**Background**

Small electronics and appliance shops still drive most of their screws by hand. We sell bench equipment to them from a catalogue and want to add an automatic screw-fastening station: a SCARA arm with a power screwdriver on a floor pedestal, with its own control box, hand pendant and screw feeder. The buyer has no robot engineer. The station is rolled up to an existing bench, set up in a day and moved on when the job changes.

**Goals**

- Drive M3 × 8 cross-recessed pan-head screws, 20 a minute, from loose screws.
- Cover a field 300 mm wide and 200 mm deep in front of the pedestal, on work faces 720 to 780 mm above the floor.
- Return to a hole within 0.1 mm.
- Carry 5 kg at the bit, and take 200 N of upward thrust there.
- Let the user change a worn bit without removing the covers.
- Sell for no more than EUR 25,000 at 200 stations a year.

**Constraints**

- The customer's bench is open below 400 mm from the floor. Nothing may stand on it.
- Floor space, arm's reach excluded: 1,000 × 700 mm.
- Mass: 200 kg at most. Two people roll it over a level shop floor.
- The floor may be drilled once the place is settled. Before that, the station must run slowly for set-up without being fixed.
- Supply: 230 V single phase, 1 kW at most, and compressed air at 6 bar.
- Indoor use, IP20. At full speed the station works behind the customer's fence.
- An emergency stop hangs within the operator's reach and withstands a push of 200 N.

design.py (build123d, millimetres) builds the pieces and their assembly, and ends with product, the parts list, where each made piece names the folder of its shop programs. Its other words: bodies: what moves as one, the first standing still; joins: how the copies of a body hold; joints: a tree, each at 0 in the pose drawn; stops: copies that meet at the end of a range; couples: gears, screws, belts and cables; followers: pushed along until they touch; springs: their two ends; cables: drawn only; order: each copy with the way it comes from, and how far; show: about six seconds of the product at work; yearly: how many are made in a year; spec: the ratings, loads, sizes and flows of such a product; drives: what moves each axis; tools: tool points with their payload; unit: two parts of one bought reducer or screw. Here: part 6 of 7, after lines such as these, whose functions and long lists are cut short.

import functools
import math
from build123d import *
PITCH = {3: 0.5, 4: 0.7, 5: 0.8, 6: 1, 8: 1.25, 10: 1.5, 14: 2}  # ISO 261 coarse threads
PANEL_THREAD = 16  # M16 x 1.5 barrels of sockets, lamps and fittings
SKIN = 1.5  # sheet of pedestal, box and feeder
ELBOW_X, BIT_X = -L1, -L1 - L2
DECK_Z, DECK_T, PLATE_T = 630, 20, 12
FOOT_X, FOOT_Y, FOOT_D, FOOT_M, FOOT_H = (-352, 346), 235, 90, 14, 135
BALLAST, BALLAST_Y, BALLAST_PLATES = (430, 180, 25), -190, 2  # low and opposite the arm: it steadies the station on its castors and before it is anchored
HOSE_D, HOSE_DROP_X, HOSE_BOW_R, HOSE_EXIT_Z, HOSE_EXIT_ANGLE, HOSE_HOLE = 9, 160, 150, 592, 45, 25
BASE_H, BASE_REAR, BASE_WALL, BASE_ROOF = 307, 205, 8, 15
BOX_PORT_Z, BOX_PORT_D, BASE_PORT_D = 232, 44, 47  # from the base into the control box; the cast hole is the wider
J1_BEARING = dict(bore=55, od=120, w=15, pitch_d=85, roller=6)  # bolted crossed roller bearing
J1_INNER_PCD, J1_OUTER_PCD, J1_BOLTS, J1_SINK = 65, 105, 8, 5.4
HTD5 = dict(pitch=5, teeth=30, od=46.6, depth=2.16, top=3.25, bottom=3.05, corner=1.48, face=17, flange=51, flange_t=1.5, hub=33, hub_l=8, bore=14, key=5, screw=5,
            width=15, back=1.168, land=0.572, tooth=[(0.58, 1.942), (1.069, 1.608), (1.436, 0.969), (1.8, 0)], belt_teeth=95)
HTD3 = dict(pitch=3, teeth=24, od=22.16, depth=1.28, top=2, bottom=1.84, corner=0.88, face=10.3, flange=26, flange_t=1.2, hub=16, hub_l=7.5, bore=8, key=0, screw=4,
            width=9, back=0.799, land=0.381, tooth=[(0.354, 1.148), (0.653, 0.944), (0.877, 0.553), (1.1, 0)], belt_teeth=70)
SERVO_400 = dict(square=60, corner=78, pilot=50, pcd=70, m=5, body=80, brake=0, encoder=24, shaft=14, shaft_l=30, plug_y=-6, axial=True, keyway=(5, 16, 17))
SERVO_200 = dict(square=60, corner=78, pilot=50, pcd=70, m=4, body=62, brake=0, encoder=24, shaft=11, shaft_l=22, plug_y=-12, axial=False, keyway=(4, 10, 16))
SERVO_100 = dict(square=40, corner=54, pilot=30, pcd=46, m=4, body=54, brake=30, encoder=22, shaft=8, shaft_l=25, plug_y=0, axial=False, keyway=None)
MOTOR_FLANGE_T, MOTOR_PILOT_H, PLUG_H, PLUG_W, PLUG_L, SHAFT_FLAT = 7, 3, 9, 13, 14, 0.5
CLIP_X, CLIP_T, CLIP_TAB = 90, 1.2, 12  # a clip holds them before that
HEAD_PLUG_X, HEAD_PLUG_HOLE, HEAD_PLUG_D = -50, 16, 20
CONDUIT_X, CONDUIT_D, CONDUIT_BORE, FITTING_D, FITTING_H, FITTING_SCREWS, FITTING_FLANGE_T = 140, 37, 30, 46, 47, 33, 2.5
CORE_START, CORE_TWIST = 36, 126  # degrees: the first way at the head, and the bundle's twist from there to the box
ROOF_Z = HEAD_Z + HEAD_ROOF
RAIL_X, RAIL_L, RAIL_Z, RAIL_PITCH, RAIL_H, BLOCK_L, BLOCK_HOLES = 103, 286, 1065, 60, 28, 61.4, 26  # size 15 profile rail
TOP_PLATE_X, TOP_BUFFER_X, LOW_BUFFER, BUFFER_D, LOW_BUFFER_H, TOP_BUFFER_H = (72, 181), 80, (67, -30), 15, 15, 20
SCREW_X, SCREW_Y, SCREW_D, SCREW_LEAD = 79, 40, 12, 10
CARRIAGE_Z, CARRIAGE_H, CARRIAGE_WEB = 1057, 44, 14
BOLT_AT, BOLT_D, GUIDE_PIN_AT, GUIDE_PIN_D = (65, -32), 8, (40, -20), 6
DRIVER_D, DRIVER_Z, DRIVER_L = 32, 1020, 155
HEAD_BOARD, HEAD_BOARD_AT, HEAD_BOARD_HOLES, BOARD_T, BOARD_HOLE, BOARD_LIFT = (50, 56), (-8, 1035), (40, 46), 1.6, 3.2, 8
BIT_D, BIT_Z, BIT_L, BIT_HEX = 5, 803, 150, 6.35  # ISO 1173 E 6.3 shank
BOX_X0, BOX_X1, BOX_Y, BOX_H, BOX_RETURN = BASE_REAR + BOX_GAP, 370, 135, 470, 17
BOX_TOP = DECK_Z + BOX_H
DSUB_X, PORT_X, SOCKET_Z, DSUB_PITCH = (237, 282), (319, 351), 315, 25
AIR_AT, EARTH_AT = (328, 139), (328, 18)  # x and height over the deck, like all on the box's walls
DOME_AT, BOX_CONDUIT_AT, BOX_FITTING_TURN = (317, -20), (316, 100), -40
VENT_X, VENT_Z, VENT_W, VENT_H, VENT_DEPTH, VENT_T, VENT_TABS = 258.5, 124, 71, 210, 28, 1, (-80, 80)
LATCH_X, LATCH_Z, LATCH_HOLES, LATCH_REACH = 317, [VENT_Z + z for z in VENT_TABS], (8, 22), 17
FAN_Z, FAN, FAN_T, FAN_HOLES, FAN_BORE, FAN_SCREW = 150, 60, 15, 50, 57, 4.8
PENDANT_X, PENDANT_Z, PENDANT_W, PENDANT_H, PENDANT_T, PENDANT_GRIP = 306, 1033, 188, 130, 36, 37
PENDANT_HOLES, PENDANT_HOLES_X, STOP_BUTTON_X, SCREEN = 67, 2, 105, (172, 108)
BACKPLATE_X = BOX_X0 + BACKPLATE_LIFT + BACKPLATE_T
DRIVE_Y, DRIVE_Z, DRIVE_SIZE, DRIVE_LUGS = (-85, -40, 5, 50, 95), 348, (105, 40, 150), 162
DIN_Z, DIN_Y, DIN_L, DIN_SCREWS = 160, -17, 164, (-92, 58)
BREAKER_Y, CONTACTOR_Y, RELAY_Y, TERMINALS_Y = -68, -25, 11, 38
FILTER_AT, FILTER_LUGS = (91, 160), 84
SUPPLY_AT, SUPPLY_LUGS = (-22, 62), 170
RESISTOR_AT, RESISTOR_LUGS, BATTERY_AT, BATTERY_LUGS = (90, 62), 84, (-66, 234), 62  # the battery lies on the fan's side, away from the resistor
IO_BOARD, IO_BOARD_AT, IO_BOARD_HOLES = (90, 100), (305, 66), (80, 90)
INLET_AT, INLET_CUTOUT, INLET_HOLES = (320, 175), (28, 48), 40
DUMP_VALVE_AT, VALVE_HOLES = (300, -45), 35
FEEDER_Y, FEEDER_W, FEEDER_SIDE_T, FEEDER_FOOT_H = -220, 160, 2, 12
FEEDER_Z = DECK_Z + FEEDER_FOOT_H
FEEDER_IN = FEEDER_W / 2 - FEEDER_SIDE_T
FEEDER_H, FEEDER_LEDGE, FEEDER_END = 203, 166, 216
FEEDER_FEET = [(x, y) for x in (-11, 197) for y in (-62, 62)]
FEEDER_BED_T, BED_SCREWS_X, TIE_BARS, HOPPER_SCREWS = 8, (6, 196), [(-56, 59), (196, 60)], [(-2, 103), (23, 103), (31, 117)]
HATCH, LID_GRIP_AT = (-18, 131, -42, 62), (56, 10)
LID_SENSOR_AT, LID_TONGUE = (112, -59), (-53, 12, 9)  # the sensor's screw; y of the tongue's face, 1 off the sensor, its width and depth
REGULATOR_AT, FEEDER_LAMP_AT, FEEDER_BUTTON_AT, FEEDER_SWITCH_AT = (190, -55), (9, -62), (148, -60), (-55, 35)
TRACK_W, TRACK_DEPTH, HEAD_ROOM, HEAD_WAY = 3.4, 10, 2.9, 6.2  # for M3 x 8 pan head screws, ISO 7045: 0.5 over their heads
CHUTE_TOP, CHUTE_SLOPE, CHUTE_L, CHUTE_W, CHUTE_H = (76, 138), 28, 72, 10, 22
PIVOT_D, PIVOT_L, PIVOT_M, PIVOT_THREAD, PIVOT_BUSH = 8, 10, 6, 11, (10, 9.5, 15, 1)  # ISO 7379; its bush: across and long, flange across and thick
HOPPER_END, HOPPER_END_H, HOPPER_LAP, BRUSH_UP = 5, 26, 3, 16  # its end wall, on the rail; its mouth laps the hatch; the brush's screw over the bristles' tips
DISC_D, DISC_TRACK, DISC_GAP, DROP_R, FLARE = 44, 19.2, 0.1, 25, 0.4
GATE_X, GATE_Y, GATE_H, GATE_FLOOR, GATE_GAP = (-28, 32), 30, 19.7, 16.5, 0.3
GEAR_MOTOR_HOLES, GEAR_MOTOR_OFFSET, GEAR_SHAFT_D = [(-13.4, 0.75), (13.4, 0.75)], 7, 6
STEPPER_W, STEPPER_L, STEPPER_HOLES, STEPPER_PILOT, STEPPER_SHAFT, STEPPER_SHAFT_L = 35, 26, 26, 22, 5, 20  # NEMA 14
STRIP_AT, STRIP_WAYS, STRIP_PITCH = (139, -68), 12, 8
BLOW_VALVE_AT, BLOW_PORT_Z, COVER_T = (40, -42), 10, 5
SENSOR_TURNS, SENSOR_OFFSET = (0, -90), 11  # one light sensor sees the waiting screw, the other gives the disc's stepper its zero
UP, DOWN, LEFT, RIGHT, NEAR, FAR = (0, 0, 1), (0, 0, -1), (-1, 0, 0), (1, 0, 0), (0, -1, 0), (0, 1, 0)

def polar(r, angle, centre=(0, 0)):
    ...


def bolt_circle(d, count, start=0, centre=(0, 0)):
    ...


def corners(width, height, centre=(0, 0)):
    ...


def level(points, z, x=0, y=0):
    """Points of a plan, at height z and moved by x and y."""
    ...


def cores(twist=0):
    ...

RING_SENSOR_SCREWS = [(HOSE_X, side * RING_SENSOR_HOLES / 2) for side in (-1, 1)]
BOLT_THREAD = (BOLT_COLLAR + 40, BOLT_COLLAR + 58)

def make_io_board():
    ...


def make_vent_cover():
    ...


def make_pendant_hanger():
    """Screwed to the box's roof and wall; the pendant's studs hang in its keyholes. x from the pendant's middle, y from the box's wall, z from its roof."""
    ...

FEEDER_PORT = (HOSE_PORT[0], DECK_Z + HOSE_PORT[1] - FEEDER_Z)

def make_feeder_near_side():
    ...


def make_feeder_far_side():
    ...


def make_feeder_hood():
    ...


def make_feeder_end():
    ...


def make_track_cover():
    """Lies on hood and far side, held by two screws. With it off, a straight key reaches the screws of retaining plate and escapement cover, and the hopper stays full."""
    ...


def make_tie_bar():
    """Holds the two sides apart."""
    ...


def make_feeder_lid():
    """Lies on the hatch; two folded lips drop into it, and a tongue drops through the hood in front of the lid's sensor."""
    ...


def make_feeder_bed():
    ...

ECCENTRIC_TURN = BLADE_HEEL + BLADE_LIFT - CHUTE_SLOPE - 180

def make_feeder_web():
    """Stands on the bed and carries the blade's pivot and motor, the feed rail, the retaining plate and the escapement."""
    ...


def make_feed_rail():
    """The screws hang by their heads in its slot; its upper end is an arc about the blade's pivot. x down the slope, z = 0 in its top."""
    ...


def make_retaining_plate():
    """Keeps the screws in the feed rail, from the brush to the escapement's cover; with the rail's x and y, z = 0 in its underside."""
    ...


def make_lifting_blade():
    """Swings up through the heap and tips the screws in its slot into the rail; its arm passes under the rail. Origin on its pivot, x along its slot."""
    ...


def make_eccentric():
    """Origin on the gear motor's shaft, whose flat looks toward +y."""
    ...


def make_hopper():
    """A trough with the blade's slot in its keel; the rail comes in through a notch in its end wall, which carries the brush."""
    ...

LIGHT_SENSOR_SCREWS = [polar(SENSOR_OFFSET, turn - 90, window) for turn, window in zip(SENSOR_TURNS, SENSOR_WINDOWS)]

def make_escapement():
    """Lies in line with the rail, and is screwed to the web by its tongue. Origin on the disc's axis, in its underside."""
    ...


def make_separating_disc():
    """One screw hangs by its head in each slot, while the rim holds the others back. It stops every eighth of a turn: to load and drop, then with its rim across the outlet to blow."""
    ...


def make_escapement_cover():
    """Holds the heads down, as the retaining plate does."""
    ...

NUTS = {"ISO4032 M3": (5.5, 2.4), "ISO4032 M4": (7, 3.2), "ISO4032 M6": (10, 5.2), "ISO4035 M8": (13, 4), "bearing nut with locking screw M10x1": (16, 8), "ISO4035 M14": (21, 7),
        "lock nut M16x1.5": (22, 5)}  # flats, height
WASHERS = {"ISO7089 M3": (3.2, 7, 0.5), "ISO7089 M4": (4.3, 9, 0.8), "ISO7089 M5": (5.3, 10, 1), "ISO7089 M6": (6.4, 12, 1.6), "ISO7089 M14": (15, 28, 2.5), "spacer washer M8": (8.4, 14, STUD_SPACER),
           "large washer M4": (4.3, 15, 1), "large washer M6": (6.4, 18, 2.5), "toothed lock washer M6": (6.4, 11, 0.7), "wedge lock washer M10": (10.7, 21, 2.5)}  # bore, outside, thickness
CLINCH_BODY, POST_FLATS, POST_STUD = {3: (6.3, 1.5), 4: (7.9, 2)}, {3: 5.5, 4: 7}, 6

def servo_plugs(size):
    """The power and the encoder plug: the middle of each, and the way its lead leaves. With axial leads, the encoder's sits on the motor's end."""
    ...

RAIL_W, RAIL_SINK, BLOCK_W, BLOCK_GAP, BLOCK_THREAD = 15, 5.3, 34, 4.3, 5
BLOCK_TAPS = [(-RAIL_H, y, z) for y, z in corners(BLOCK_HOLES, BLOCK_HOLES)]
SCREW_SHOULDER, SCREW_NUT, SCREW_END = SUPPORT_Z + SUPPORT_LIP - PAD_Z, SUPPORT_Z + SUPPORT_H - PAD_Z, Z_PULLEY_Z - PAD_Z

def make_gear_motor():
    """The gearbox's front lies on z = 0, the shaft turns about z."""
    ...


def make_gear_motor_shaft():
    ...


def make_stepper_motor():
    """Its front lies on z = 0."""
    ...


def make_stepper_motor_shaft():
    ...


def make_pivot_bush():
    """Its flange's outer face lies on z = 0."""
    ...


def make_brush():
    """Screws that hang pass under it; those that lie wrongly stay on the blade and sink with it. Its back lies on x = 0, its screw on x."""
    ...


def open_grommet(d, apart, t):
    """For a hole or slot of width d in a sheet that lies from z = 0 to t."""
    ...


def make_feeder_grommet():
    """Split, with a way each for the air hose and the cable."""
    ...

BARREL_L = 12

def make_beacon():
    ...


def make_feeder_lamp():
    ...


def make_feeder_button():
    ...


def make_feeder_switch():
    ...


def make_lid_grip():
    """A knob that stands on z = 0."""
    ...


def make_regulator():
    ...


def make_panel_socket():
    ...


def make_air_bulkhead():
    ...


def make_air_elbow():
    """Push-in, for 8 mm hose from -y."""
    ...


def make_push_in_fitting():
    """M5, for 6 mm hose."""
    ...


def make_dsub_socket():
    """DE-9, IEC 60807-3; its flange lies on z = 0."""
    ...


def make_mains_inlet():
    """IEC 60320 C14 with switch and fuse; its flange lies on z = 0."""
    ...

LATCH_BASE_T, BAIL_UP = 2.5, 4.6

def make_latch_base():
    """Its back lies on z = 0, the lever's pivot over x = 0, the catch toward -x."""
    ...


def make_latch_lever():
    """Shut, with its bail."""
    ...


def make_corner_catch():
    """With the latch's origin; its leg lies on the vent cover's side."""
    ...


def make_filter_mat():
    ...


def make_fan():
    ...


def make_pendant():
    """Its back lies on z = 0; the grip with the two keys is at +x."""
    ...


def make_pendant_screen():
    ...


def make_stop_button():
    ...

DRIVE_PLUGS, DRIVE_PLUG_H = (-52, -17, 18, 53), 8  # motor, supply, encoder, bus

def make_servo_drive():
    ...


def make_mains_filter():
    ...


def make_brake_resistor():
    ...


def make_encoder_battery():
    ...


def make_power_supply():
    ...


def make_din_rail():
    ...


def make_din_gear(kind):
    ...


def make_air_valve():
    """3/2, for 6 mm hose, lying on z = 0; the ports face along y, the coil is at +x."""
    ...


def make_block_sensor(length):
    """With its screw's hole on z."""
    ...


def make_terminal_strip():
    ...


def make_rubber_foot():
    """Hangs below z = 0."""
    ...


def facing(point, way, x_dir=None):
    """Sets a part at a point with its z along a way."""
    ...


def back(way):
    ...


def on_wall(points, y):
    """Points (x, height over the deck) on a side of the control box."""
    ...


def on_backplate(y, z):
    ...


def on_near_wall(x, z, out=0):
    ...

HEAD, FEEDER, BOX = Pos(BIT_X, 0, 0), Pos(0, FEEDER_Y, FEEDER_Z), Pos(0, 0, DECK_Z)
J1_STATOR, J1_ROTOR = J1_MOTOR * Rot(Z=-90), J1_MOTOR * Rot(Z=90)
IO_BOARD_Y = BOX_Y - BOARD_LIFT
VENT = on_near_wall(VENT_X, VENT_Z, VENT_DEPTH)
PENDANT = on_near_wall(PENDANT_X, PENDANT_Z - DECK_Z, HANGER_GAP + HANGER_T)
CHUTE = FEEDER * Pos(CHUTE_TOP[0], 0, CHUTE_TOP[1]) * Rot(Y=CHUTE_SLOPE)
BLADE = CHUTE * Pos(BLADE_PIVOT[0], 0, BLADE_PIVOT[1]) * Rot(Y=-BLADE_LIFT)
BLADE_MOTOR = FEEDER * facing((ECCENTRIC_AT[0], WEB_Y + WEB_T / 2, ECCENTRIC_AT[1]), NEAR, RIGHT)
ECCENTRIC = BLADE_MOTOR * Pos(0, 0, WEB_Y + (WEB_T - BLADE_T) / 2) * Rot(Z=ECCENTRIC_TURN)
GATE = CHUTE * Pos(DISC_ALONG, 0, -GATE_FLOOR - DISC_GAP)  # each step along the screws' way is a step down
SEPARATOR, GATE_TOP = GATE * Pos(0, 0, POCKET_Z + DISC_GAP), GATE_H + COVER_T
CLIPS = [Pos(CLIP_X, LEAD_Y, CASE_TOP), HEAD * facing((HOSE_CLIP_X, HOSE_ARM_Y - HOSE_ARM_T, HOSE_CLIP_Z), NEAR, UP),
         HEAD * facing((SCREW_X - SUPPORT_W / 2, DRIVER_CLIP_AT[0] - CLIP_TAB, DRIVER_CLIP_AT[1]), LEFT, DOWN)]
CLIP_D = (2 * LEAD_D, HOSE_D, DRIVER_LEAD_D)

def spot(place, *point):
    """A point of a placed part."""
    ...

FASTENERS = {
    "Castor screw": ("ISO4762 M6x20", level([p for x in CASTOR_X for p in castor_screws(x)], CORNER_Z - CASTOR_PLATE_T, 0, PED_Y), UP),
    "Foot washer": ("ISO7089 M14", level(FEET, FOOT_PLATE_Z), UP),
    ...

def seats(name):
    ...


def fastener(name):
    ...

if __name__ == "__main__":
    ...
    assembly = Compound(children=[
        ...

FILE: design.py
        on_backplate(DRIVE_Y[0], DRIVE_Z) * make_servo_drive(),  # Motion controller-1
        on_backplate(DIN_Y, DIN_Z) * make_din_rail(),  # DIN rail-1
        on_backplate(BREAKER_Y, DIN_Z) * make_din_gear("breaker"),  # Circuit breaker-1
        on_backplate(CONTACTOR_Y, DIN_Z) * make_din_gear("contactor"),  # Contactor-1
        on_backplate(RELAY_Y, DIN_Z) * make_din_gear("relay"),  # Safety relay-1
        on_backplate(TERMINALS_Y, DIN_Z) * make_din_gear("terminals"),  # Terminal row-1
        on_backplate(*FILTER_AT) * make_mains_filter(),  # Mains filter-1
        on_backplate(*SUPPLY_AT) * make_power_supply(),  # Power supply-1
        on_backplate(*RESISTOR_AT) * make_brake_resistor(),  # Braking resistor-1
        on_backplate(*BATTERY_AT) * Rot(Z=90) * make_encoder_battery(),  # Encoder battery-1
        facing(*on_wall([IO_BOARD_AT], IO_BOARD_Y), NEAR, RIGHT) * make_io_board(),  # IO board-1
        facing(*on_wall([INLET_AT], BOX_Y), FAR, LEFT) * make_mains_inlet(),  # Mains inlet-1
        facing(*on_wall([(VENT_X, FAN_Z)], SKIN - BOX_Y), FAR, LEFT) * make_fan(),  # Fan-1
        *[place * make_air_valve() for place in (BOX * Pos(*DUMP_VALVE_AT, BOARD_LIFT), FEEDER * Pos(*BLOW_VALVE_AT, FEEDER_BED_T))],  # Air valve
        *[on_near_wall(x, SOCKET_Z) * make_dsub_socket() for x in DSUB_X],  # Serial socket
        *[on_near_wall(x, SOCKET_Z) * make_panel_socket() for x in PORT_X],  # Round socket
        on_near_wall(*AIR_AT) * make_air_bulkhead(),  # Air bulkhead-1
        on_near_wall(*AIR_AT) * make_air_elbow(),  # Air elbow-1
        VENT * make_vent_cover(),  # Vent cover-1
        VENT * make_filter_mat(),  # Filter mat-1
        *[on_near_wall(LATCH_X, z) * make_corner_catch() for z in LATCH_Z],  # Corner catch
        *[on_near_wall(LATCH_X, z) * make_latch_base() for z in LATCH_Z],  # Latch base
        *[on_near_wall(LATCH_X, z) * make_latch_lever() for z in LATCH_Z],  # Latch lever
        Pos(*DOME_AT, BOX_TOP) * make_beacon(),  # Beacon-1
        Pos(PENDANT_X, -BOX_Y, BOX_TOP) * make_pendant_hanger(),  # Pendant hanger-1
        PENDANT * make_pendant(),  # Pendant-1
        PENDANT * make_pendant_screen(),  # Pendant screen-1
        PENDANT * facing((STOP_BUTTON_X, PENDANT_H / 2 + 2, PENDANT_T / 2), FAR) * make_stop_button(),  # Stop button-1
        FEEDER * make_feeder_bed(),  # Feeder bed-1
        FEEDER * Pos(HOSE_DROP_X, 0, 0) * open_grommet(HOSE_HOLE, 0, FEEDER_BED_T),  # Bed grommet-1
        *[FEEDER * Pos(x, y, 0) * make_rubber_foot() for x, y in FEEDER_FEET],  # Feeder foot
        FEEDER * Pos(0, -FEEDER_W / 2, 0) * make_feeder_near_side(),  # Feeder near side-1
        FEEDER * Pos(0, FEEDER_IN, 0) * make_feeder_far_side(),  # Feeder far side-1
        FEEDER * facing((FEEDER_PORT[0], FEEDER_IN, FEEDER_PORT[1]), FAR, RIGHT) * make_feeder_grommet(),  # Feeder grommet-1
        FEEDER * make_feeder_hood(),  # Feeder hood-1
        FEEDER * make_feeder_end(),  # Feeder end-1
        FEEDER * make_track_cover(),  # Track cover-1
        FEEDER * Pos(0, 0, FEEDER_H) * make_feeder_lid(),  # Feeder lid-1
        FEEDER * Pos(*LID_GRIP_AT, FEEDER_H + SKIN) * make_lid_grip(),  # Lid grip-1
        FEEDER * facing((*LID_SENSOR_AT, FEEDER_H - SKIN), DOWN, RIGHT) * make_block_sensor(18),  # Lid sensor-1
        *[FEEDER * facing((x, 0, z), FAR) * make_tie_bar() for x, z in TIE_BARS],  # Tie bar
        FEEDER * make_hopper(),  # Hopper-1
        FEEDER * Pos(0, CHUTE_W / 2, 0) * make_feeder_web(),  # Feeder web-1
        CHUTE * make_feed_rail(),  # Feed rail-1
        CHUTE * Pos(0, 0, HEAD_ROOM) * make_retaining_plate(),  # Retaining plate-1
        BLADE * make_lifting_blade(),  # Lifting blade-1
        BLADE * facing((0, CHUTE_W / 2, 0), NEAR) * make_pivot_bush(),  # Pivot bush-1
        ECCENTRIC * make_eccentric(),  # Eccentric-1
        BLADE_MOTOR * make_gear_motor(),  # Gear motor-1
        BLADE_MOTOR * Rot(Z=ECCENTRIC_TURN) * make_gear_motor_shaft(),  # Gear motor shaft-1
        CHUTE * Pos(HOPPER_END, 0, HEAD_ROOM + BRUSH_UP) * make_brush(),  # Brush-1
        GATE * make_stepper_motor(),  # Stepper motor-1
        GATE * Rot(Z=90) * make_stepper_motor_shaft(),  # Stepper motor shaft-1
        GATE * make_escapement(),  # Escapement-1
        SEPARATOR * make_separating_disc(),  # Separating disc-1
        GATE * Pos(0, 0, GATE_H) * make_escapement_cover(),  # Escapement cover-1
        *[GATE * Pos(*p, GATE_TOP) * Rot(Z=turn) * make_block_sensor(22) for p, turn in zip(LIGHT_SENSOR_SCREWS, SENSOR_TURNS)],  # Light sensor
        GATE * facing((DROP_R, GATE_Y, BLOW_PORT_Z), FAR) * make_push_in_fitting(),  # Blow fitting-1
        FEEDER * Pos(*STRIP_AT, FEEDER_BED_T) * make_terminal_strip(),  # Terminal strip-1
        FEEDER * Pos(*FEEDER_LAMP_AT, FEEDER_H) * make_feeder_lamp(),  # Feeder lamp-1
        FEEDER * Pos(*FEEDER_BUTTON_AT, FEEDER_H) * make_feeder_button(),  # Feeder button-1
        FEEDER * Pos(*REGULATOR_AT, FEEDER_LEDGE) * make_regulator(),  # Air regulator-1
        FEEDER * facing((FEEDER_END, *FEEDER_SWITCH_AT), RIGHT) * make_feeder_switch(),  # Feeder switch-1
        *[place * fastener("Castor screw") for place in seats("Castor screw")],  # Castor screw
        *[place * fastener("Foot washer") for place in seats("Foot washer")],  # Foot washer
        *[place * fastener("Foot nut") for place in seats("Foot nut")],  # Foot nut
        *[place * fastener("Front plate nut") for place in seats("Front plate nut")],  # Front plate nut
        *[place * fastener("Front plate screw") for place in seats("Front plate screw")],  # Front plate screw
        *[place * fastener("Service cover nut") for place in seats("Service cover nut")],  # Service cover nut
        *[place * fastener("Service cover screw") for place in seats("Service cover screw")],  # Service cover screw
        *[place * fastener("Base dowel") for place in seats("Base dowel")],  # Base dowel
        *[place * fastener("Base washer") for place in seats("Base washer")],  # Base washer
        *[place * fastener("Base bolt") for place in seats("Base bolt")],  # Base bolt
        *[place * fastener("Post dowel") for place in seats("Post dowel")],  # Post dowel
        *[place * fastener("Inner ring screw") for place in seats("Inner ring screw")],  # Inner ring screw
        *[place * fastener("Outer ring screw") for place in seats("Outer ring screw")],  # Outer ring screw
        *[place * fastener("Shoulder cup screw") for place in seats("Shoulder cup screw")],  # Shoulder cup screw
        *[place * fastener("Shoulder spline screw") for place in seats("Shoulder spline screw")],  # Shoulder spline screw
        *[place * fastener("Shoulder O-ring") for place in seats("Shoulder O-ring")],  # Shoulder O-ring
        *[place * fastener("Shoulder wave washer") for place in seats("Shoulder wave washer")],  # Shoulder wave washer
        *[place * fastener("Shoulder wave screw") for place in seats("Shoulder wave screw")],  # Shoulder wave screw
        *[place * fastener("Turret dowel") for place in seats("Turret dowel")],  # Turret dowel
        *[place * fastener("Turret screw") for place in seats("Turret screw")],  # Turret screw
        *[place * fastener("Case dowel") for place in seats("Case dowel")],  # Case dowel
        *[place * fastener("Case screw") for place in seats("Case screw")],  # Case screw
        *[place * fastener("Stop block screw") for place in seats("Stop block screw")],  # Stop block screw
        *[place * fastener("Input pulley set screw") for place in seats("Input pulley set screw")],  # Input pulley set screw
        *[place * fastener("Input pulley washer") for place in seats("Input pulley washer")],  # Input pulley washer
        *[place * fastener("Input pulley screw") for place in seats("Input pulley screw")],  # Input pulley screw
        *[place * fastener("Shoulder motor screw") for place in seats("Shoulder motor screw")],  # Shoulder motor screw
        *[place * fastener("Motor pulley set screw") for place in seats("Motor pulley set screw")],  # Motor pulley set screw
        *[place * fastener("Motor plate washer") for place in seats("Motor plate washer")],  # Motor plate washer
        *[place * fastener("Motor plate screw") for place in seats("Motor plate screw")],  # Motor plate screw
        *[place * fastener("Cable clip screw") for place in seats("Cable clip screw")],  # Cable clip screw
        *[place * fastener("Tension block screw") for place in seats("Tension block screw")],  # Tension block screw
        *[place * fastener("Tension nut") for place in seats("Tension nut")],  # Tension nut
        *[place * fastener("Tension screw") for place in seats("Tension screw")],  # Tension screw
        *[place * fastener("Belt lid screw") for place in seats("Belt lid screw")],  # Belt lid screw
        *[place * fastener("Link cover screw") for place in seats("Link cover screw")],  # Link cover screw
        *[place * fastener("Retainer screw") for place in seats("Retainer screw")],  # Retainer screw
        *[place * fastener("Elbow cup screw") for place in seats("Elbow cup screw")],  # Elbow cup screw
        *[place * fastener("Elbow O-ring") for place in seats("Elbow O-ring")],  # Elbow O-ring
        *[place * fastener("Elbow spline screw") for place in seats("Elbow spline screw")],  # Elbow spline screw
        *[place * fastener("Elbow wave washer") for place in seats("Elbow wave washer")],  # Elbow wave washer
        *[place * fastener("Elbow wave screw") for place in seats("Elbow wave screw")],  # Elbow wave screw
        *[place * fastener("Elbow motor screw") for place in seats("Elbow motor screw")],  # Elbow motor screw
        *[place * fastener("Elbow cap screw") for place in seats("Elbow cap screw")],  # Elbow cap screw
        *[place * fastener("Elbow dowel") for place in seats("Elbow dowel")],  # Elbow dowel
        *[place * fastener("Stop stud") for place in seats("Stop stud")],  # Stop stud
        *[place * fastener("Stud spacer") for place in seats("Stud spacer")],  # Stud spacer
        *[place * fastener("Catch screw") for place in seats("Catch screw")],  # Catch screw
        *[place * fastener("Elbow flange screw") for place in seats("Elbow flange screw")],  # Elbow flange screw
        *[place * fastener("Upright dowel") for place in seats("Upright dowel")],  # Upright dowel
        *[place * fastener("Upright bolt") for place in seats("Upright bolt")],  # Upright bolt
        *[place * fastener("Rail screw") for place in seats("Rail screw")],  # Rail screw
        *[place * fastener("Carriage screw") for place in seats("Carriage screw")],  # Carriage screw
        *[place * fastener("Holder screw") for place in seats("Holder screw")],  # Holder screw
        *[place * fastener("Ball nut screw") for place in seats("Ball nut screw")],  # Ball nut screw
        *[place * fastener("Support bolt") for place in seats("Support bolt")],  # Support bolt
        *[place * fastener("Support cap screw") for place in seats("Support cap screw")],  # Support cap screw
        *[place * fastener("Bearing nut") for place in seats("Bearing nut")],  # Bearing nut
        *[place * fastener("Screw pulley set screw") for place in seats("Screw pulley set screw")],  # Screw pulley set screw
        *[place * fastener("Slide pulley set screw") for place in seats("Slide pulley set screw")],  # Slide pulley set screw
        *[place * fastener("Slide motor screw") for place in seats("Slide motor screw")],  # Slide motor screw
        *[place * fastener("Slide plate washer") for place in seats("Slide plate washer")],  # Slide plate washer
        *[place * fastener("Slide plate screw") for place in seats("Slide plate screw")],  # Slide plate screw
        *[place * fastener("Spring lock nut") for place in seats("Spring lock nut")],  # Spring lock nut
        *[place * fastener("Driver clamp screw") for place in seats("Driver clamp screw")],  # Driver clamp screw
        *[place * fastener("Collar set screw") for place in seats("Collar set screw")],  # Collar set screw
        *[place * fastener("Yoke set screw") for place in seats("Yoke set screw")],  # Yoke set screw
        *[place * fastener("Guide pin") for place in seats("Guide pin")],  # Guide pin
        *[place * fastener("Guide pin set screw") for place in seats("Guide pin set screw")],  # Guide pin set screw
        *[place * fastener("Bracket screw") for place in seats("Bracket screw")],  # Bracket screw
        *[place * fastener("Nose clamp screw") for place in seats("Nose clamp screw")],  # Nose clamp screw
        *[place * fastener("Jaw pin") for place in seats("Jaw pin")],  # Jaw pin
        *[place * fastener("Top plate screw") for place in seats("Top plate screw")],  # Top plate screw
        *[place * fastener("Head board post") for place in seats("Head board post")],  # Head board post
        *[place * fastener("Head board screw") for place in seats("Head board screw")],  # Head board screw
        *[place * fastener("Seat sensor screw") for place in seats("Seat sensor screw")],  # Seat sensor screw
        *[place * fastener("Ring sensor screw") for place in seats("Ring sensor screw")],  # Ring sensor screw
        *[place * fastener("Hose arm nut") for place in seats("Hose arm nut")],  # Hose arm nut
        *[place * fastener("Hose arm screw") for place in seats("Hose arm screw")],  # Hose arm screw
        *[place * fastener("Hose clip screw") for place in seats("Hose clip screw")],  # Hose clip screw
        *[place * fastener("Driver clip screw") for place in seats("Driver clip screw")],  # Driver clip screw
        *[place * fastener("Stay nut") for place in seats("Stay nut")],  # Stay nut
        *[place * fastener("Head floor screw") for place in seats("Head floor screw")],  # Head floor screw
        *[place * fastener("Shell tab screw") for place in seats("Shell tab screw")],  # Shell tab screw
        *[place * fastener("Shell screw") for place in seats("Shell screw")],  # Shell screw
        *[place * fastener("Head fitting screw") for place in seats("Head fitting screw")],  # Head fitting screw
        *[place * fastener("Box bolt") for place in seats("Box bolt")],  # Box bolt
        *[place * fastener("Backplate standoff") for place in seats("Backplate standoff")],  # Backplate standoff
        *[place * fastener("Backplate screw") for place in seats("Backplate screw")],  # Backplate screw
        *[place * fastener("Gear screw") for place in seats("Gear screw")],  # Gear screw
        *[place * fastener("DIN rail screw") for place in seats("DIN rail screw")],  # DIN rail screw
        *[place * fastener("Box cover nut") for place in seats("Box cover nut")],  # Box cover nut
        *[place * fastener("Box cover screw") for place in seats("Box cover screw")],  # Box cover screw
        *[place * fastener("Roof nut") for place in seats("Roof nut")],  # Roof nut
        *[place * fastener("Box fitting screw") for place in seats("Box fitting screw")],  # Box fitting screw
        *[place * fastener("Hanger screw") for place in seats("Hanger screw")],  # Hanger screw
        *[place * fastener("Pendant screw") for place in seats("Pendant screw")],  # Pendant screw
        *[place * fastener("Hanger standoff") for place in seats("Hanger standoff")],  # Hanger standoff
        *[place * fastener("Hanger wall screw") for place in seats("Hanger wall screw")],  # Hanger wall screw
        *[place * fastener("Beacon nut") for place in seats("Beacon nut")],  # Beacon nut
        *[place * fastener("Socket nut") for place in seats("Socket nut")],  # Socket nut
        *[place * fastener("Pendant socket nut") for place in seats("Pendant socket nut")],  # Pendant socket nut
        *[place * fastener("Jack post") for place in seats("Jack post")],  # Jack post
        *[place * fastener("Jack post nut") for place in seats("Jack post nut")],  # Jack post nut
        *[place * fastener("Earth washer") for place in seats("Earth washer")],  # Earth washer
        *[place * fastener("Earth screw") for place in seats("Earth screw")],  # Earth screw
        *[place * fastener("Earth lock washer") for place in seats("Earth lock washer")],  # Earth lock washer
        *[place * fastener("Earth nut") for place in seats("Earth nut")],  # Earth nut
        *[place * fastener("Earth lug nut") for place in seats("Earth lug nut")],  # Earth lug nut
        *[place * fastener("Fan screw") for place in seats("Fan screw")],  # Fan screw
        *[place * fastener("Mat screw") for place in seats("Mat screw")],  # Mat screw
        *[place * fastener("Latch screw") for place in seats("Latch screw")],  # Latch screw
        *[place * fastener("Inlet screw") for place in seats("Inlet screw")],  # Inlet screw
        *[place * fastener("Inlet nut") for place in seats("Inlet nut")],  # Inlet nut
        *[place * fastener("Board standoff") for place in seats("Board standoff")],  # Board standoff
        *[place * fastener("IO board screw") for place in seats("IO board screw")],  # IO board screw
        *[place * fastener("Valve standoff") for place in seats("Valve standoff")],  # Valve standoff
        *[place * fastener("Dump valve screw") for place in seats("Dump valve screw")],  # Dump valve screw
        *[place * fastener("Feeder foot screw") for place in seats("Feeder foot screw")],  # Feeder foot screw
        *[place * fastener("Web bolt") for place in seats("Web bolt")],  # Web bolt
        *[place * fastener("Blade motor screw") for place in seats("Blade motor screw")],  # Blade motor screw
        *[place * fastener("Eccentric set screw") for place in seats("Eccentric set screw")],  # Eccentric set screw
        *[place * fastener("Pivot screw") for place in seats("Pivot screw")],  # Pivot screw
        *[place * fastener("Feed rail screw") for place in seats("Feed rail screw")],  # Feed rail screw
        *[place * fastener("Retaining plate screw") for place in seats("Retaining plate screw")],  # Retaining plate screw
        *[place * fastener("Disc motor screw") for place in seats("Disc motor screw")],  # Disc motor screw
        *[place * fastener("Disc set screw") for place in seats("Disc set screw")],  # Disc set screw
        *[place * fastener("Tongue screw") for place in seats("Tongue screw")],  # Tongue screw
        *[place * fastener("Brush screw") for place in seats("Brush screw")],  # Brush screw
        *[place * fastener("Escapement screw") for place in seats("Escapement screw")],  # Escapement screw
        *[place * fastener("Light sensor washer") for place in seats("Light sensor washer")],  # Light sensor washer
        *[place * fastener("Light sensor screw") for place in seats("Light sensor screw")],  # Light sensor screw
        *[place * fastener("Blow valve screw") for place in seats("Blow valve screw")],  # Blow valve screw
        *[place * fastener("Strip screw") for place in seats("Strip screw")],  # Strip screw
        *[place * fastener("Feeder top nut") for place in seats("Feeder top nut")],  # Feeder top nut
        *[place * fastener("Feeder switch nut") for place in seats("Feeder switch nut")],  # Feeder switch nut
        *[place * fastener("Lid grip screw") for place in seats("Lid grip screw")],  # Lid grip screw
        *[place * fastener("Lid sensor screw") for place in seats("Lid sensor screw")],  # Lid sensor screw
        *[place * fastener("Lid sensor nut") for place in seats("Lid sensor nut")],  # Lid sensor nut
        *[place * fastener("Track cover nut") for place in seats("Track cover nut")],  # Track cover nut
        *[place * fastener("Track cover screw") for place in seats("Track cover screw")],  # Track cover screw
        *[place * fastener("Far hopper screw") for place in seats("Far hopper screw")],  # Far hopper screw
        *[place * fastener("Near hopper screw") for place in seats("Near hopper screw")],  # Near hopper screw
        *[place * fastener("Far side screw") for place in seats("Far side screw")],  # Far side screw
        *[place * fastener("Near side screw") for place in seats("Near side screw")],  # Near side screw
    ])

# ================================================================ Product
WHITE, PEARL, BLACK, STAINLESS, ANODISED, STEEL = "#ededeb paint", "#dededd paint", "#29292b paint", "stainless steel", "aluminium", "bright steel"
S235, DC01, V2A, AL, AL_SHEET, A356, C45 = "mild steel S235", "steel DC01", "stainless steel 304", "aluminium 6061-T6", "aluminium 5052-H32", "aluminium A356", "steel C45"
MADE = [
    (S235, WHITE, "Sill tube, Deck tube, Post tube, Cross tube, Toe plate, Heel plate, Castor pad, Deck, Ballast plate"),
    (DC01, WHITE, "Near skin, Far skin, Front skin, Rear skin, Front plate, Service cover"),
    (A356, PEARL, "Base, Turret, Belt lid, Link one, Elbow cap, Link two"),
    (AL, PEARL, "Shoulder ring"),
    (S235, PEARL, "Belt case"),
    ("rubber", "#e2e2de rubber", "Bumper, Elbow bumper"),
    (AL_SHEET, PEARL, "Link cover, Head floor"),
    (AL_SHEET, ANODISED, "Hose arm"),
    (AL, ANODISED, "Motor plate, Tension block, Cartridge, Elbow adapter, Elbow retainer, Upright, Top plate, Screw support, Support cap, Slide motor plate, Carriage, "
                   "Driver holder, Rod yoke, Nose bracket, Feeder bed, Feeder web, Tie bar, Escapement cover"),
    (C45, STEEL, "Shoulder post, Shoulder cup washer, Elbow cup washer, Input shaft, Bearing spacer, Pulley spacer, Wave spacer, Elbow hub, Guide bolt, Spring nut, Rod collar, Stop block"),
    ("alloy steel 42CrMo4", STEEL, "Clamp disc"),
    ("hardened shaft steel", STEEL, "Guide rod"),
    (V2A, STAINLESS, "Box shell, Box floor, Box roof, Box cover, Vent cover, Pendant hanger, Hose sheath, Hose stub, Feed rail, Retaining plate, Lifting blade, Escapement"),
    ("phosphor bronze", "bronze", "Separating disc"),
    ("brass C360", "brass", "Eccentric"),
    ("alloy steel 42CrMo4", "nickel", "Nose, Jaw"),
    ("spring steel", STEEL, "Float spring, Nose spring, Jaw spring"),
    (S235, "zinc steel", "Backplate"),
    (DC01, BLACK, "Feeder near side, Feeder far side, Feeder hood, Feeder end, Feeder lid, Track cover"),
    ("ABS", WHITE, "Near shell, Far shell"),
    ("PETG", "grey plastic", "Hopper"),
    ("acetal (POM)", "white plastic", "Hose guide"),
    ("FR4", "green plastic", "Head board, IO board"),
]


def thread(d, start, way, length, male=False, pitch=None):
    return {"male": male, "d": d, "pitch": pitch or PITCH[d], "from": list(start), "to": [a + length * b for a, b in zip(start, way)]}


def tapped_at(d, mouths, way, length):
    return [thread(d, mouth, way, length) for mouth in mouths]


def unit(name, material, finish, grams, threads=(), **more):
    return {"bought": name, "material": material, "finish": finish, "grams": grams, **({"threads": list(threads)} if threads else {}), **more}


def standard(name):
    """The entry for a fastener; the shop knows those with a standard's name."""
    kind, size = name.rsplit(" ", 1)
    if kind == "lock nut":
        return unit(name, "PA6-GF30", "light grey plastic", 1.5, [thread(PANEL_THREAD, (0, 0, 0), UP, NUTS[name][1], pitch=1.5)])
    if kind == "bearing nut with locking screw":
        return unit(name, "steel", "blackened steel", 9, [thread(10, (0, 0, 0), UP, NUTS[name][1], pitch=1)])
    if kind in ("large washer", "toothed lock washer", "wedge lock washer", "spacer washer"):
        inner, outer, t = WASHERS[name]
        return unit(name, "steel", "zinc steel", round(0.006 * (outer**2 - inner**2) * t, 1))
    if kind == "shoulder screw":
        return unit(f"low head shoulder screw {size}", V2A, STAINLESS, 1, [thread(3, (0, 0, 0), DOWN, 5, True)])
    if kind == "ISO7379":
        return unit(f"shoulder screw ISO 7379 {size}, thread M{PIVOT_M}", "steel", "blackened steel", 11, [thread(PIVOT_M, (0, 0, 0), DOWN, PIVOT_THREAD, True)])
    if kind == "jack post":
        return unit("D-sub jack post, tapped 4-40 UNC, stud M3", "brass", "nickel", 1, [thread(3, (0, 0, 0), DOWN, POST_STUD, True)])
    if kind == "hexagon post":
        m, length = map(int, size[1:].split("x"))
        return unit(f"hexagon standoff {size}, male and female", "brass", "nickel", round(0.02 * m * m * length, 1),
                    [thread(m, (0, 0, 0), DOWN, POST_STUD, True), thread(m, (0, 0, length), DOWN, min(8, length - 1))])
    return {"bought": name}


def ball_bearing(name, title):
    return {f"{name} {ring} ring": {"bought": title} for ring in ("outer", "inner")}


def servo(name, title, size, grams, rotor_grams):
    end = [thread(4, (0, 0, size["shaft_l"]), DOWN, 10)] if size["keyway"] else []
    return {f"{name} motor stator": unit(title, "aluminium and copper", "black paint", grams), f"{name} motor rotor": unit(title, "steel", STEEL, rotor_grams, end)}


def reducer(name, title, grams):
    return {f"{name} {part}": unit(title, "alloy steel", STEEL, g) for part, g in zip(("circular spline", "flexspline", "wave generator"), grams)}


def buffer_entry(d, height, m):
    return unit(f"rubber buffer {d} x {height}, one stud M{m}", "rubber", "#e2e2de rubber", 4, [thread(m, (0, 0, 0), DOWN, 1.5 * m, True)])


def pulley_entry(size, flanges, grams):
    return unit(f"timing pulley HTD {size['pitch']}M, {size['teeth']} teeth, bore {size['bore']}, {flanges}", "aluminium 6061", ANODISED, grams,
                [thread(size["screw"], (size["hub"] / 2, 0, size["hub_l"] / 2), LEFT, (size["hub"] - size["bore"]) / 2)])


def belt_entry(size, grams):
    return unit(f"timing belt HTD {size['pitch']}M, {size['width']} wide, endless, {size['belt_teeth']} teeth", "rubber", "black rubber", grams, flexible=True)


BARREL = [thread(PANEL_THREAD, (0, 0, 0), DOWN, BARREL_L, True, 1.5)]
FOOT, CASTOR, LATCH = f"levelling foot {FOOT_D}, bolt-down type, captive swivel stem M{FOOT_M}, 8 kN, with non-slip sole", "low machine castor, swivel, plate 60 x 60, wheel 48 x 22, 100 kg", "toggle latch 50 x 18, wire bail, tapped base, stainless"
ROLLERS_1, ROLLERS_2 = "bolted crossed roller bearing 55 x 120 x 15, sealed, static 29.5 kN", "crossed roller bearing 40 x 65 x 10, split outer ring, 10.6 kN"
RAIL, SCREW, THRUST = f"profile rail 15, {RAIL_L} long, with two carriages, 11.4 kN", f"ball screw and nut {SCREW_D} x {SCREW_LEAD}, ends machined", "angular contact ball bearing 7000, 10 x 26 x 8"
DRIVER, GEAR_MOTOR = "servo screwdriver motor 48 V 150 W, 5 N m, 1500 rpm, with torque sensor, long spindle and ball-lock quick chuck", "spur geared DC motor, 24 V 6 W, 20 rpm, 1 N m, offset D shaft"
STEPPER = "stepper motor NEMA 14, 200 steps, 0.4 A a phase, 0.14 N m, D shaft, for a 24 V chopper"
TEACH = "teach pendant 8 inch, 24 V 8 W, with two-channel emergency stop switch, three-position enabling switch, mode and reset keys, and 3 m spiral cord"
BOUGHT = {
    **{name: unit(f"cable clamp, P type, {d} mm, for an M4 screw", "PA6", "black plastic", 1) for name, d in zip(("Cable clip", "Hose clip", "Driver clip"), CLIP_D)},
    "Lead grommet": unit("split rubber strain relief grommet for a 30 x 18 window, two ways of 5 mm", "rubber", "black rubber", 8),
    "Skin grommet": unit(f"rubber grommet for a {HOSE_HOLE} mm hole, {SKIN} mm panel", "rubber", "black rubber", 1.5),
    "Bed grommet": unit(f"rubber grommet for a {HOSE_HOLE} mm hole, {FEEDER_BED_T} mm panel", "rubber", "black rubber", 2.5),
    "Head plug": unit(f"hole plug {HEAD_PLUG_HOLE} mm, flat head {HEAD_PLUG_D}", "PA6", "white plastic", 1),
    "Feeder grommet": unit("split oval rubber grommet for a 40 x 28 slot, two ways of 6 mm", "rubber", "black rubber", 5),
    "Port sleeve": unit(f"flanged rubber cable sleeve for a {BOX_PORT_D} mm hole", "rubber", "black rubber", 8),
    "Conduit insert": unit("slit five-way strain relief insert for the conduit fitting", "rubber", "black rubber", 7),
    "Grommet": unit("closed rubber grommet for a 20 mm hole", "rubber", "light grey rubber", 2),
    "Foot pad": unit(FOOT, "PA6-GF30", "black plastic", 170),
    "Foot stem": unit(FOOT, "steel", "zinc steel", 168, [thread(FOOT_M, (0, 0, FOOT_H), DOWN, FOOT_H - 42, True)]),
    "Castor plate": unit(CASTOR, "steel", "#232324 paint", 150),
    "Castor fork": unit(CASTOR, "steel", "#232324 paint", 140),
    "Castor wheel": unit(CASTOR, "PA6", "#232324 plastic", 36),
    "Shoulder bearing outer ring": unit(ROLLERS_1, "bearing steel", "ground steel", 631),
    "Shoulder bearing inner ring": unit(ROLLERS_1, "bearing steel", "ground steel", 369, tapped_at(5, level(bolt_circle(J1_INNER_PCD, J1_BOLTS), 0), UP, J1_BEARING["w"])),
    "Elbow bearing outer ring": unit(ROLLERS_2, "bearing steel", "ground steel", 93),
    "Elbow bearing inner ring": unit(ROLLERS_2, "bearing steel", "ground steel", 67),
    **reducer("Shoulder", "strain wave reducer, cup component set 25 with Oldham hub, 50 to 1, 39 N m", (210, 84, 126)),
    **reducer("Elbow", "strain wave reducer, cup component set 20 with Oldham hub, 50 to 1, 25 N m", (130, 56, 84)),
    **servo("Shoulder", "AC servo motor 60 mm, 230 V 400 W, 1.27 N m, 3000 rpm, absolute encoder, plugs with rear outlets", SERVO_400, 1020, 180),
    **servo("Elbow", "AC servo motor 60 mm, 230 V 200 W, 0.64 N m, 3000 rpm, absolute encoder", SERVO_200, 760, 90),
    **servo("Slide", "AC servo motor 40 mm, 230 V 100 W, 0.32 N m, 3000 rpm, 24 V brake, absolute encoder", SERVO_100, 590, 50),

    **ball_bearing("Input bearing", "BEARING 6002"),
    **ball_bearing("Foot bearing", "BEARING 608"),
    "Foot bearing circlip": unit("shaft circlip DIN 471 8 x 0.8, groove 7.6 x 0.9", "spring steel", "blackened spring steel", 0.235, flexible=True),
    "Thrust bearing outer ring": unit(THRUST, "bearing steel", "ground steel", 13),
    "Thrust bearing inner ring": unit(THRUST, "bearing steel", "ground steel", 6),
    "Input seal": unit("rotary shaft seal 15 x 32 x 7, type A, nbr", "rubber", "black rubber", 8),
    "Elbow seal": unit("rotary shaft seal 45 x 62 x 8, type A, nbr", "rubber", "black rubber", 18),
    "Wave key": unit("parallel key DIN 6885 A 4 x 4 x 10", "steel C45", STEEL, 1.1),
    "Pulley key": unit("parallel key DIN 6885 A 5 x 5 x 16", "steel C45", STEEL, 2.9),
    "Input pulley": pulley_entry(HTD5, "one flange", 93),
    "Shoulder pulley": pulley_entry(HTD5, "two flanges", 95),
    "Screw pulley": pulley_entry(HTD3, "one flange", 13),
    "Slide pulley": pulley_entry(HTD3, "two flanges", 14),
    "Shoulder belt": belt_entry(HTD5, 24),
    "Slide belt": belt_entry(HTD3, 5),
    "Lower buffer": buffer_entry(BUFFER_D, LOW_BUFFER_H, 4),
    "Upper buffer": buffer_entry(BUFFER_D, TOP_BUFFER_H, 4),
    "Rail": unit(RAIL, "bearing steel", "ground steel", 415),
    "Rail block": unit(RAIL, "bearing steel", "ground steel", 180, tapped_at(4, BLOCK_TAPS, RIGHT, BLOCK_THREAD)),
    "Ball screw": unit(SCREW, "bearing steel", "ground steel", 215, [thread(10, (0, 0, SCREW_END - 2), DOWN, SCREW_END - 1 - SCREW_NUT, True, 1)]),
    "Ball nut": unit(SCREW, "bearing steel", "ground steel", 137),
    "Screwdriver": unit(DRIVER, "steel", "#3c4652 paint", 620),
    "Screwdriver chuck": unit(DRIVER, "steel", STEEL, 113),
    "Bit": unit(f"screwdriver bit PH1, E 6.3 shank, {BIT_L} long", "tool steel", STEEL, 26),
    "Rod bush": unit("flanged sintered bush 10 x 16 x 16, flange 22 x 3", "sintered bronze", "bronze", 17),
    "Seat sensor": unit("inductive proximity sensor 24 V, PNP, range 2.5 mm", "PBT", "yellow plastic", 8),
    "Ring sensor": unit("inductive ring sensor 24 V, bore 15, PNP", "PBT", "black plastic", 20, tapped_at(3, [(0, y, 0) for _, y in RING_SENSOR_SCREWS], UP, 8)),
    "Light sensor": unit("diffuse light sensor 24 V, PNP", "PBT", "black plastic", 8),
    "Conduit fitting": unit("flanged swivel fitting for 37 mm conduit", "PA6", "#77787a plastic", 45),
    "Servo drive": unit("servo drive 230 V, 2.8 A, 9 A peak, with brake output and safe torque off", "aluminium", "dark grey plastic", 800),
    "Screwdriver controller": unit("screwdriver controller 230 V, 48 V 10 A out, with safe torque off", "aluminium", "#3c4652 plastic", 850),
    "Motion controller": unit("motion controller 24 V 12 W, EtherCAT", "aluminium", "light grey plastic", 600),
    "DIN rail": unit(f"top hat rail EN 60715 35 x 7.5, {DIN_L} long", "steel", "zinc steel", 55),
    "Circuit breaker": unit("circuit breaker 2 pole, 230 V, C10, with rail clip", "PA6", "light grey plastic", 220),
    "Contactor": unit("contactor 12 A, 24 V coil, with mirror contact and auxiliary contact, with rail clip", "PA6", "grey plastic", 380),
    "Safety relay": unit("two-channel safety relay 24 V, stop, guard and enabling inputs, monitored reset, two instant and three delayed contacts, with rail clip", "PA6", "yellow plastic", 190),
    "Terminal row": unit("six terminal blocks 2.5 mm2, with rail clip", "PA6", "grey plastic", 60),
    "Mains filter": unit("mains filter 250 V 10 A", "steel", "tin", 180),
    "Power supply": unit("enclosed power supply 230 V to 24 V 6.5 A, 150 W, with mounting feet", "aluminium", ANODISED, 500),
    "Braking resistor": unit("braking resistor 100 ohm 50 W, aluminium housed, with thermal switch", "aluminium", "gold", 70),
    "Encoder battery": unit("encoder backup battery 3.6 V in its holder", "ABS", "black plastic", 35),
    "Mains inlet": unit("IEC C14 inlet with 2-pole switch and fuse, 250 V 10 A", "PA6", "black plastic", 30),
    "Fan": unit("fan 60 x 15, 24 V 2 W", "PBT", "black plastic", 38),
    "Air valve": unit("pneumatic solenoid valve 3/2, push-in ports for 6 mm hose, 24 V DC 3 W, closed at rest", "aluminium", ANODISED, 106),
    "Serial socket": unit("D-sub socket DE-9", "steel", "#cfc8b8 paint", 8),
    "Round socket": unit("round panel socket M12, 4 pins, barrel M16", "brass", "nickel", 22, BARREL),
    "Pendant socket": unit("round panel socket M12, 17 pins, barrel M16", "brass", "nickel", 22, BARREL),
    "Air bulkhead": unit("air bulkhead M16, tapped M10 x 1, push-in for 6 mm hose, 10 bar", "PBT", "#4a4a4a plastic", 7, [*BARREL, thread(10, (0, 0, 6), DOWN, 8, pitch=1)]),
    "Air elbow": unit("push-in elbow M10 x 1, for 8 mm hose, 10 bar", "PBT", "white plastic", 10, [thread(10, (0, 0, 6), DOWN, 7, True, 1)]),
    "Filter mat": unit("open-pore filter mat G3", "foam", "grey foam", 9),
    "Corner catch": unit("weld-on corner catch for toggle latch 50, stainless", V2A, STAINLESS, 3),
    "Latch base": unit(LATCH, V2A, STAINLESS, 7, tapped_at(3, [(x, 0, 0) for x in LATCH_HOLES], UP, LATCH_BASE_T)),
    "Latch lever": unit(LATCH, V2A, STAINLESS, 7),
    "Beacon": unit("LED dome beacon 24 V 2 W, three colours", "PC", "white plastic", 45, BARREL),
    "Pendant": unit(TEACH, "PC-ABS", "#161617 plastic", 780, tapped_at(3, level(corners(PENDANT_HOLES, PENDANT_HOLES, (PENDANT_HOLES_X, 0)), 0), UP, 6)),
    "Pendant screen": unit(TEACH, "glass", "#2b2b2d plastic", 50),
    "Stop button": unit(TEACH, "PC", "#555557 plastic", 6),
    "Feeder foot": unit("rubber foot 28 x 12, for an M5 screw", "rubber", "black rubber", 7),
    "Gear motor": unit(GEAR_MOTOR, "steel", "zinc steel", 158, tapped_at(3, level(GEAR_MOTOR_HOLES, 0), DOWN, 5)),
    "Gear motor shaft": unit(GEAR_MOTOR, "steel", STEEL, 7),
    "Stepper motor": unit(STEPPER, "steel", "black paint", 114, tapped_at(3, level(corners(STEPPER_HOLES, STEPPER_HOLES), 0), DOWN, 4.5)),
    "Stepper motor shaft": unit(STEPPER, "steel", STEEL, 6),
    "Pivot bush": unit("flanged plastic plain bearing 8 x 10 x 9.5, flange 15 x 1", "PA6", "dark grey plastic", 0.6),
    "Brush": unit("block brush 12 x 10 x 6, nylon bristles 11 long, tapped M3", "PA6", "black plastic", 1, tapped_at(3, [(0, 0, 0)], LEFT, 6)),
    "Blow fitting": unit("push-in fitting M5, for 6 mm hose", "brass", "nickel", 5, [thread(5, (0, 0, 0), DOWN, 4, True)]),
    "Terminal strip": unit("twelve-way screw terminal strip, 6 A", "PA6", "white plastic", 36),
    "Feeder lamp": unit("pilot lamp 24 V, blue LED, barrel M16", "PC", "#1a1ae0 plastic", 8, BARREL),
    "Feeder button": unit("flat push button 24 V 1 A, barrel M16", V2A, STAINLESS, 12, BARREL),
    "Air regulator": unit("miniature pressure regulator 0.5 to 7 bar, barrel M16", "PA6", "black plastic", 45, BARREL),
    "Feeder switch": unit("latching push switch 24 V 3 A, barrel M16", "PA6", "black plastic", 8, BARREL),
    "Lid grip": unit("mushroom knob 20 x 15, tapped M4", "PA6", "black plastic", 4, tapped_at(4, [(0, 0, 0)], UP, 8)),
    "Lid sensor": unit("inductive proximity sensor 24 V, PNP, range 2.5 mm", "PBT", "yellow plastic", 8),
}
pieces = {name: {"folder": name.lower().replace(" ", "_"), "material": material, "finish": finish} for material, finish, names in MADE for name in names.split(", ")}
pieces |= BOUGHT | {name: standard(row[0]) for name, row in FASTENERS.items()}
pieces["Guide bolt"]["threads"] = [thread(6, (0, 0, -2), DOWN, 8, True), thread(BOLT_D, (0, 0, BOLT_THREAD[0]), UP, BOLT_THREAD[1] - BOLT_THREAD[0], True)]
pieces["Spring nut"]["threads"] = [thread(BOLT_D, (0, 0, 4), DOWN, 10)]
pieces["Carriage"]["threads"] = [thread(6, (*BOLT_AT, CARRIAGE_H / 2), DOWN, 12)]
for name in ("Far hopper screw", "Near hopper screw", "Far side screw", "Near side screw", "Track cover screw", "Mat screw"):
    pieces[name]["finish"] = "blackened steel"
for name in ("Box cover nut", "Roof nut", "Inlet nut", "Backplate standoff", "Board standoff", "Hanger standoff", "Valve standoff"):  # the hardened type, sold for clinching into stainless sheet
    pieces[name] |= {"material": "hardened stainless steel", "finish": STAINLESS}

COUNT = {name: len(row[1]) for name, row in FASTENERS.items()} | {"Ballast plate": BALLAST_PLATES, "Servo drive": 3}
COUNT |= dict.fromkeys("Post tube, Cross tube, Foot pad, Foot stem, Castor pad, Castor plate, Castor fork, Castor wheel, Feeder foot".split(", "), 4)
COUNT |= dict.fromkeys("Sill tube, Deck tube, Input bearing outer ring, Input bearing inner ring, Thrust bearing outer ring, Thrust bearing inner ring, Serial socket, Round socket, "
                       "Corner catch, Latch base, Latch lever, Tie bar, Light sensor, Bumper, Elbow bumper, Port sleeve".split(", "), 2)


def copies(names):
    """All copies of the pieces listed; a name with its number stands for that copy alone."""
    return [copy for name in names.split(", ") for copy in ([name] if name[-1].isdigit() else [f"{name}-{k + 1}" for k in range(COUNT.get(name, 1))])]


def joined(names, other, how):
    return [[copy, *copies(other), how] for copy in copies(names)]


def put(names, side=None, travel=60, **more):
    return {"put": [names] if names[0] == "@" else copies(names), **({"from": list(side), "travel": travel} if side else {}), **more}


def drive(*names, travel=45):
    """Steps for fasteners, each along its own way."""
    return [put(name, back(FASTENERS[name][2]), travel) for name in names]


def group(name, side, travel, *steps):
    """Built aside, then put in."""
    return [{"group": name, "steps": list(steps)}, *([put("@" + name, side, travel)] if side else [])]


def hinge(name, on, at, axis=UP, **more):
    return {"name": name, "type": "hinge", "on": on, "moves": name, "at": list(at), "axis": list(axis), **more}


def slide(name, on, at, low, high):
    return {"name": name, "type": "slide", "on": on, "moves": name, "at": list(at), "axis": list(UP), "range": [low, round(high, 2)]}


def cable(d, finish, *points):
    """Each point: a body and a place, or with the way the cable runs there."""
    places = [p[1] for p in points]
    chords = [Vector(b) - Vector(a) for a, b in zip(places[:1] + places, places[1:] + places[-1:])]
    ways = [Vector(p[2]) if len(p) > 2 else chord for p, chord in zip(points, chords)]
    return {"d": d, "finish": finish, "through": [[p[0], [round(v, 1) for v in p[1]], [round(v, 3) for v in way.normalized()]] for p, way in zip(points, ways)]}


def run(body, *points, shift=(0, 0, 0)):
    """Points of a cable on one body: x, y, z and perhaps its way."""
    return [(body, tuple(a + b for a, b in zip(p, shift)), *p[3:]) for p in points]


# 230 V, 4.5 A: mains inlet (switch, 10 A fuse) - circuit breaker - mains filter - 24 V supply, and contactor - three servo drives (2.8 A, 9 A peak) and the screwdriver controller.
# Earth: inlet - its own stud - backplate and pedestal; each motor cable's earth core bonds the link that the motor is screwed to.
# 24 V, 6.5 A: power supply - terminal row - safety relay, IO board (logic, sensors, fan, beacon) and motion controller, which feeds the pendant.
# 24 V switched, 2 A: a contact of the safety relay - IO board - the stepper's driver, and through the feeder's own switch its lamp, gear motor and blow valve.
# Shoulder, elbow and slide motors: a power cable (0.75 mm2, the slide's with its 24 V brake from its drive) and an encoder cable each, to their drives; the encoders' battery feeds all three drives.
# 48 V, 10 A peak: screwdriver controller - conduit - screwdriver, with its torque sensor.
# Stop button on the pendant and the cell's fence switch (by a round socket): two channels each - safety relay. With the fence open, the pendant's enabling switch allows jogging at 250 mm/s.
# The relay at once cuts the switched 24 V and the dump valve and tells the drives to brake; 0.3 s later it opens both safe torque off channels of the drives and of the screwdriver controller, and drops the contactor.
# The contactor's auxiliary contact cuts the slide brake's 24 V, its mirror contact bars the reset if it sticks, and the braking resistor's thermal switch lies in its coil's lead.
# Motion controller: the drives' bus, which carries their 24 V too, the IO board's RS-485 link, the serial sockets and the other round socket.
# IO board: fan and beacon; through the feeder cable the blade's gear motor (0.9 A peak), the disc's stepper (0.4 A a phase), blow valve, two light sensors, the button that calls a screw, and the lid's sensor, without whose signal the gear motor gets no current;
# through the conduit the head board, with the ring sensor (a screw has passed) and the seat sensor (the nose's collar has landed).
# Air, 6 bar: elbow - dump valve - regulator - blow valve - escapement - screw hose, by pedestal, sheath and conduit - nose.
POWER, SIGNAL, MAINS, EARTH, AIR, HOSE = "orange rubber", "grey rubber", "black rubber", "#9cb820 rubber", "blue plastic", "clear"
PLUG_X = BACKPLATE_X + DRIVE_SIZE[0] + DRIVE_PLUG_H
MOTOR_PLUG, SUPPLY_PLUG, ENCODER_PLUG, BUS_PLUG = (DECK_Z + DRIVE_Z + z for z in DRIVE_PLUGS)
IN_HEAD, IN_FEEDER = (BIT_X, 0, 0), (0, FEEDER_Y, FEEDER_Z)
LEAD_CLIP, HOSE_CLIP, DRIVER_CLIP = (spot(Pos(x, 0, 0) * clip, 0, 0, CLIP_T + d / 2) for x, clip, d in zip((0, -BIT_X, -BIT_X), CLIPS, CLIP_D))
DRIVER_PLUG_Z = DRIVER_Z + DRIVER_L - 12
PORT = bolt_circle(26, 6, 0, (0, DECK_Z + BOX_PORT_Z))  # six ways through the base's rear wall


def frame(*points, shift=(0, 0, 0)):
    return run("frame", *points, shift=shift)


def head(*points):
    return run("elbow", *points, shift=IN_HEAD)


def feeder(*points):
    return run("frame", *points, shift=IN_FEEDER)


def gate(*points):
    return frame(*[(*spot(GATE, *p[:3]), *p[3:]) for p in points])


def into_base(way):
    y, z = PORT[way]
    return frame((BACKPLATE_X + 40, y, z, LEFT), (BASE_REAR - 14, y, z, LEFT))


def down_from_drive(k, z, lane):
    """Out of a drive's plug, down behind the drives and forward under them."""
    return frame((PLUG_X, DRIVE_Y[k], z, RIGHT), (PLUG_X + 22, DRIVE_Y[k] + lane, z - 26, DOWN), (PLUG_X - 4, DRIVE_Y[k] / 2 + lane, 872, LEFT))


def bend(start, way, toward, r, angle):
    """Points of a cable along an arc that sets out on its way and curves toward a side."""
    way, toward, steps = Vector(way).normalized(), Vector(toward).normalized(), math.ceil(angle / 45)
    turns = [polar(1, angle * k / steps) for k in range(steps + 1)]
    return [(*(Vector(start) + way * r * sin + toward * r * (1 - cos)), tuple(way * cos + toward * sin)) for cos, sin in turns]


def through_conduit(way):
    """From under the box's roof to under the head's, in one of the conduit's five ways."""
    middle = frame((*BOX_CONDUIT_AT, BOX_TOP, UP)) + CONDUIT + head((CONDUIT_X, 0, ROOF_Z - 14, DOWN))
    places = [cores(CORE_TWIST * share)[way] for share in (1, 1, 1, 0.7, 0.3, 0, 0, 0)]
    return [(body, tuple(Vector(place) + Vector(-heading[2], 0, heading[0]).normalized() * out + (0, aside, 0)), heading) for (body, place, heading), (out, aside) in zip(middle, places)]


def backward(points):
    return [(body, place, *map(back, heading)) for body, place, *heading in points[::-1]]


def into_motor(body, place, size, k):
    middle, way = servo_plugs(size)[k]
    mouth = Vector(middle) + Vector(way) * (PLUG_L if size["axial"] else PLUG_H) / 2
    return [(body, spot(place, *mouth), spot(Location((0, 0, 0), place.orientation), *back(way)))]


def to_shoulder(y, k):
    """A loop in the base lets the motor be lifted out with its leads on."""
    (_, (x, motor_y, _), _), = plug = into_motor("frame", J1_STATOR, SERVO_400, k)
    return frame((130, y, 862, LEFT), (96, y, 820, DOWN), (126, (y + motor_y) / 2, 785, RIGHT), (x, motor_y, 820, UP)) + plug
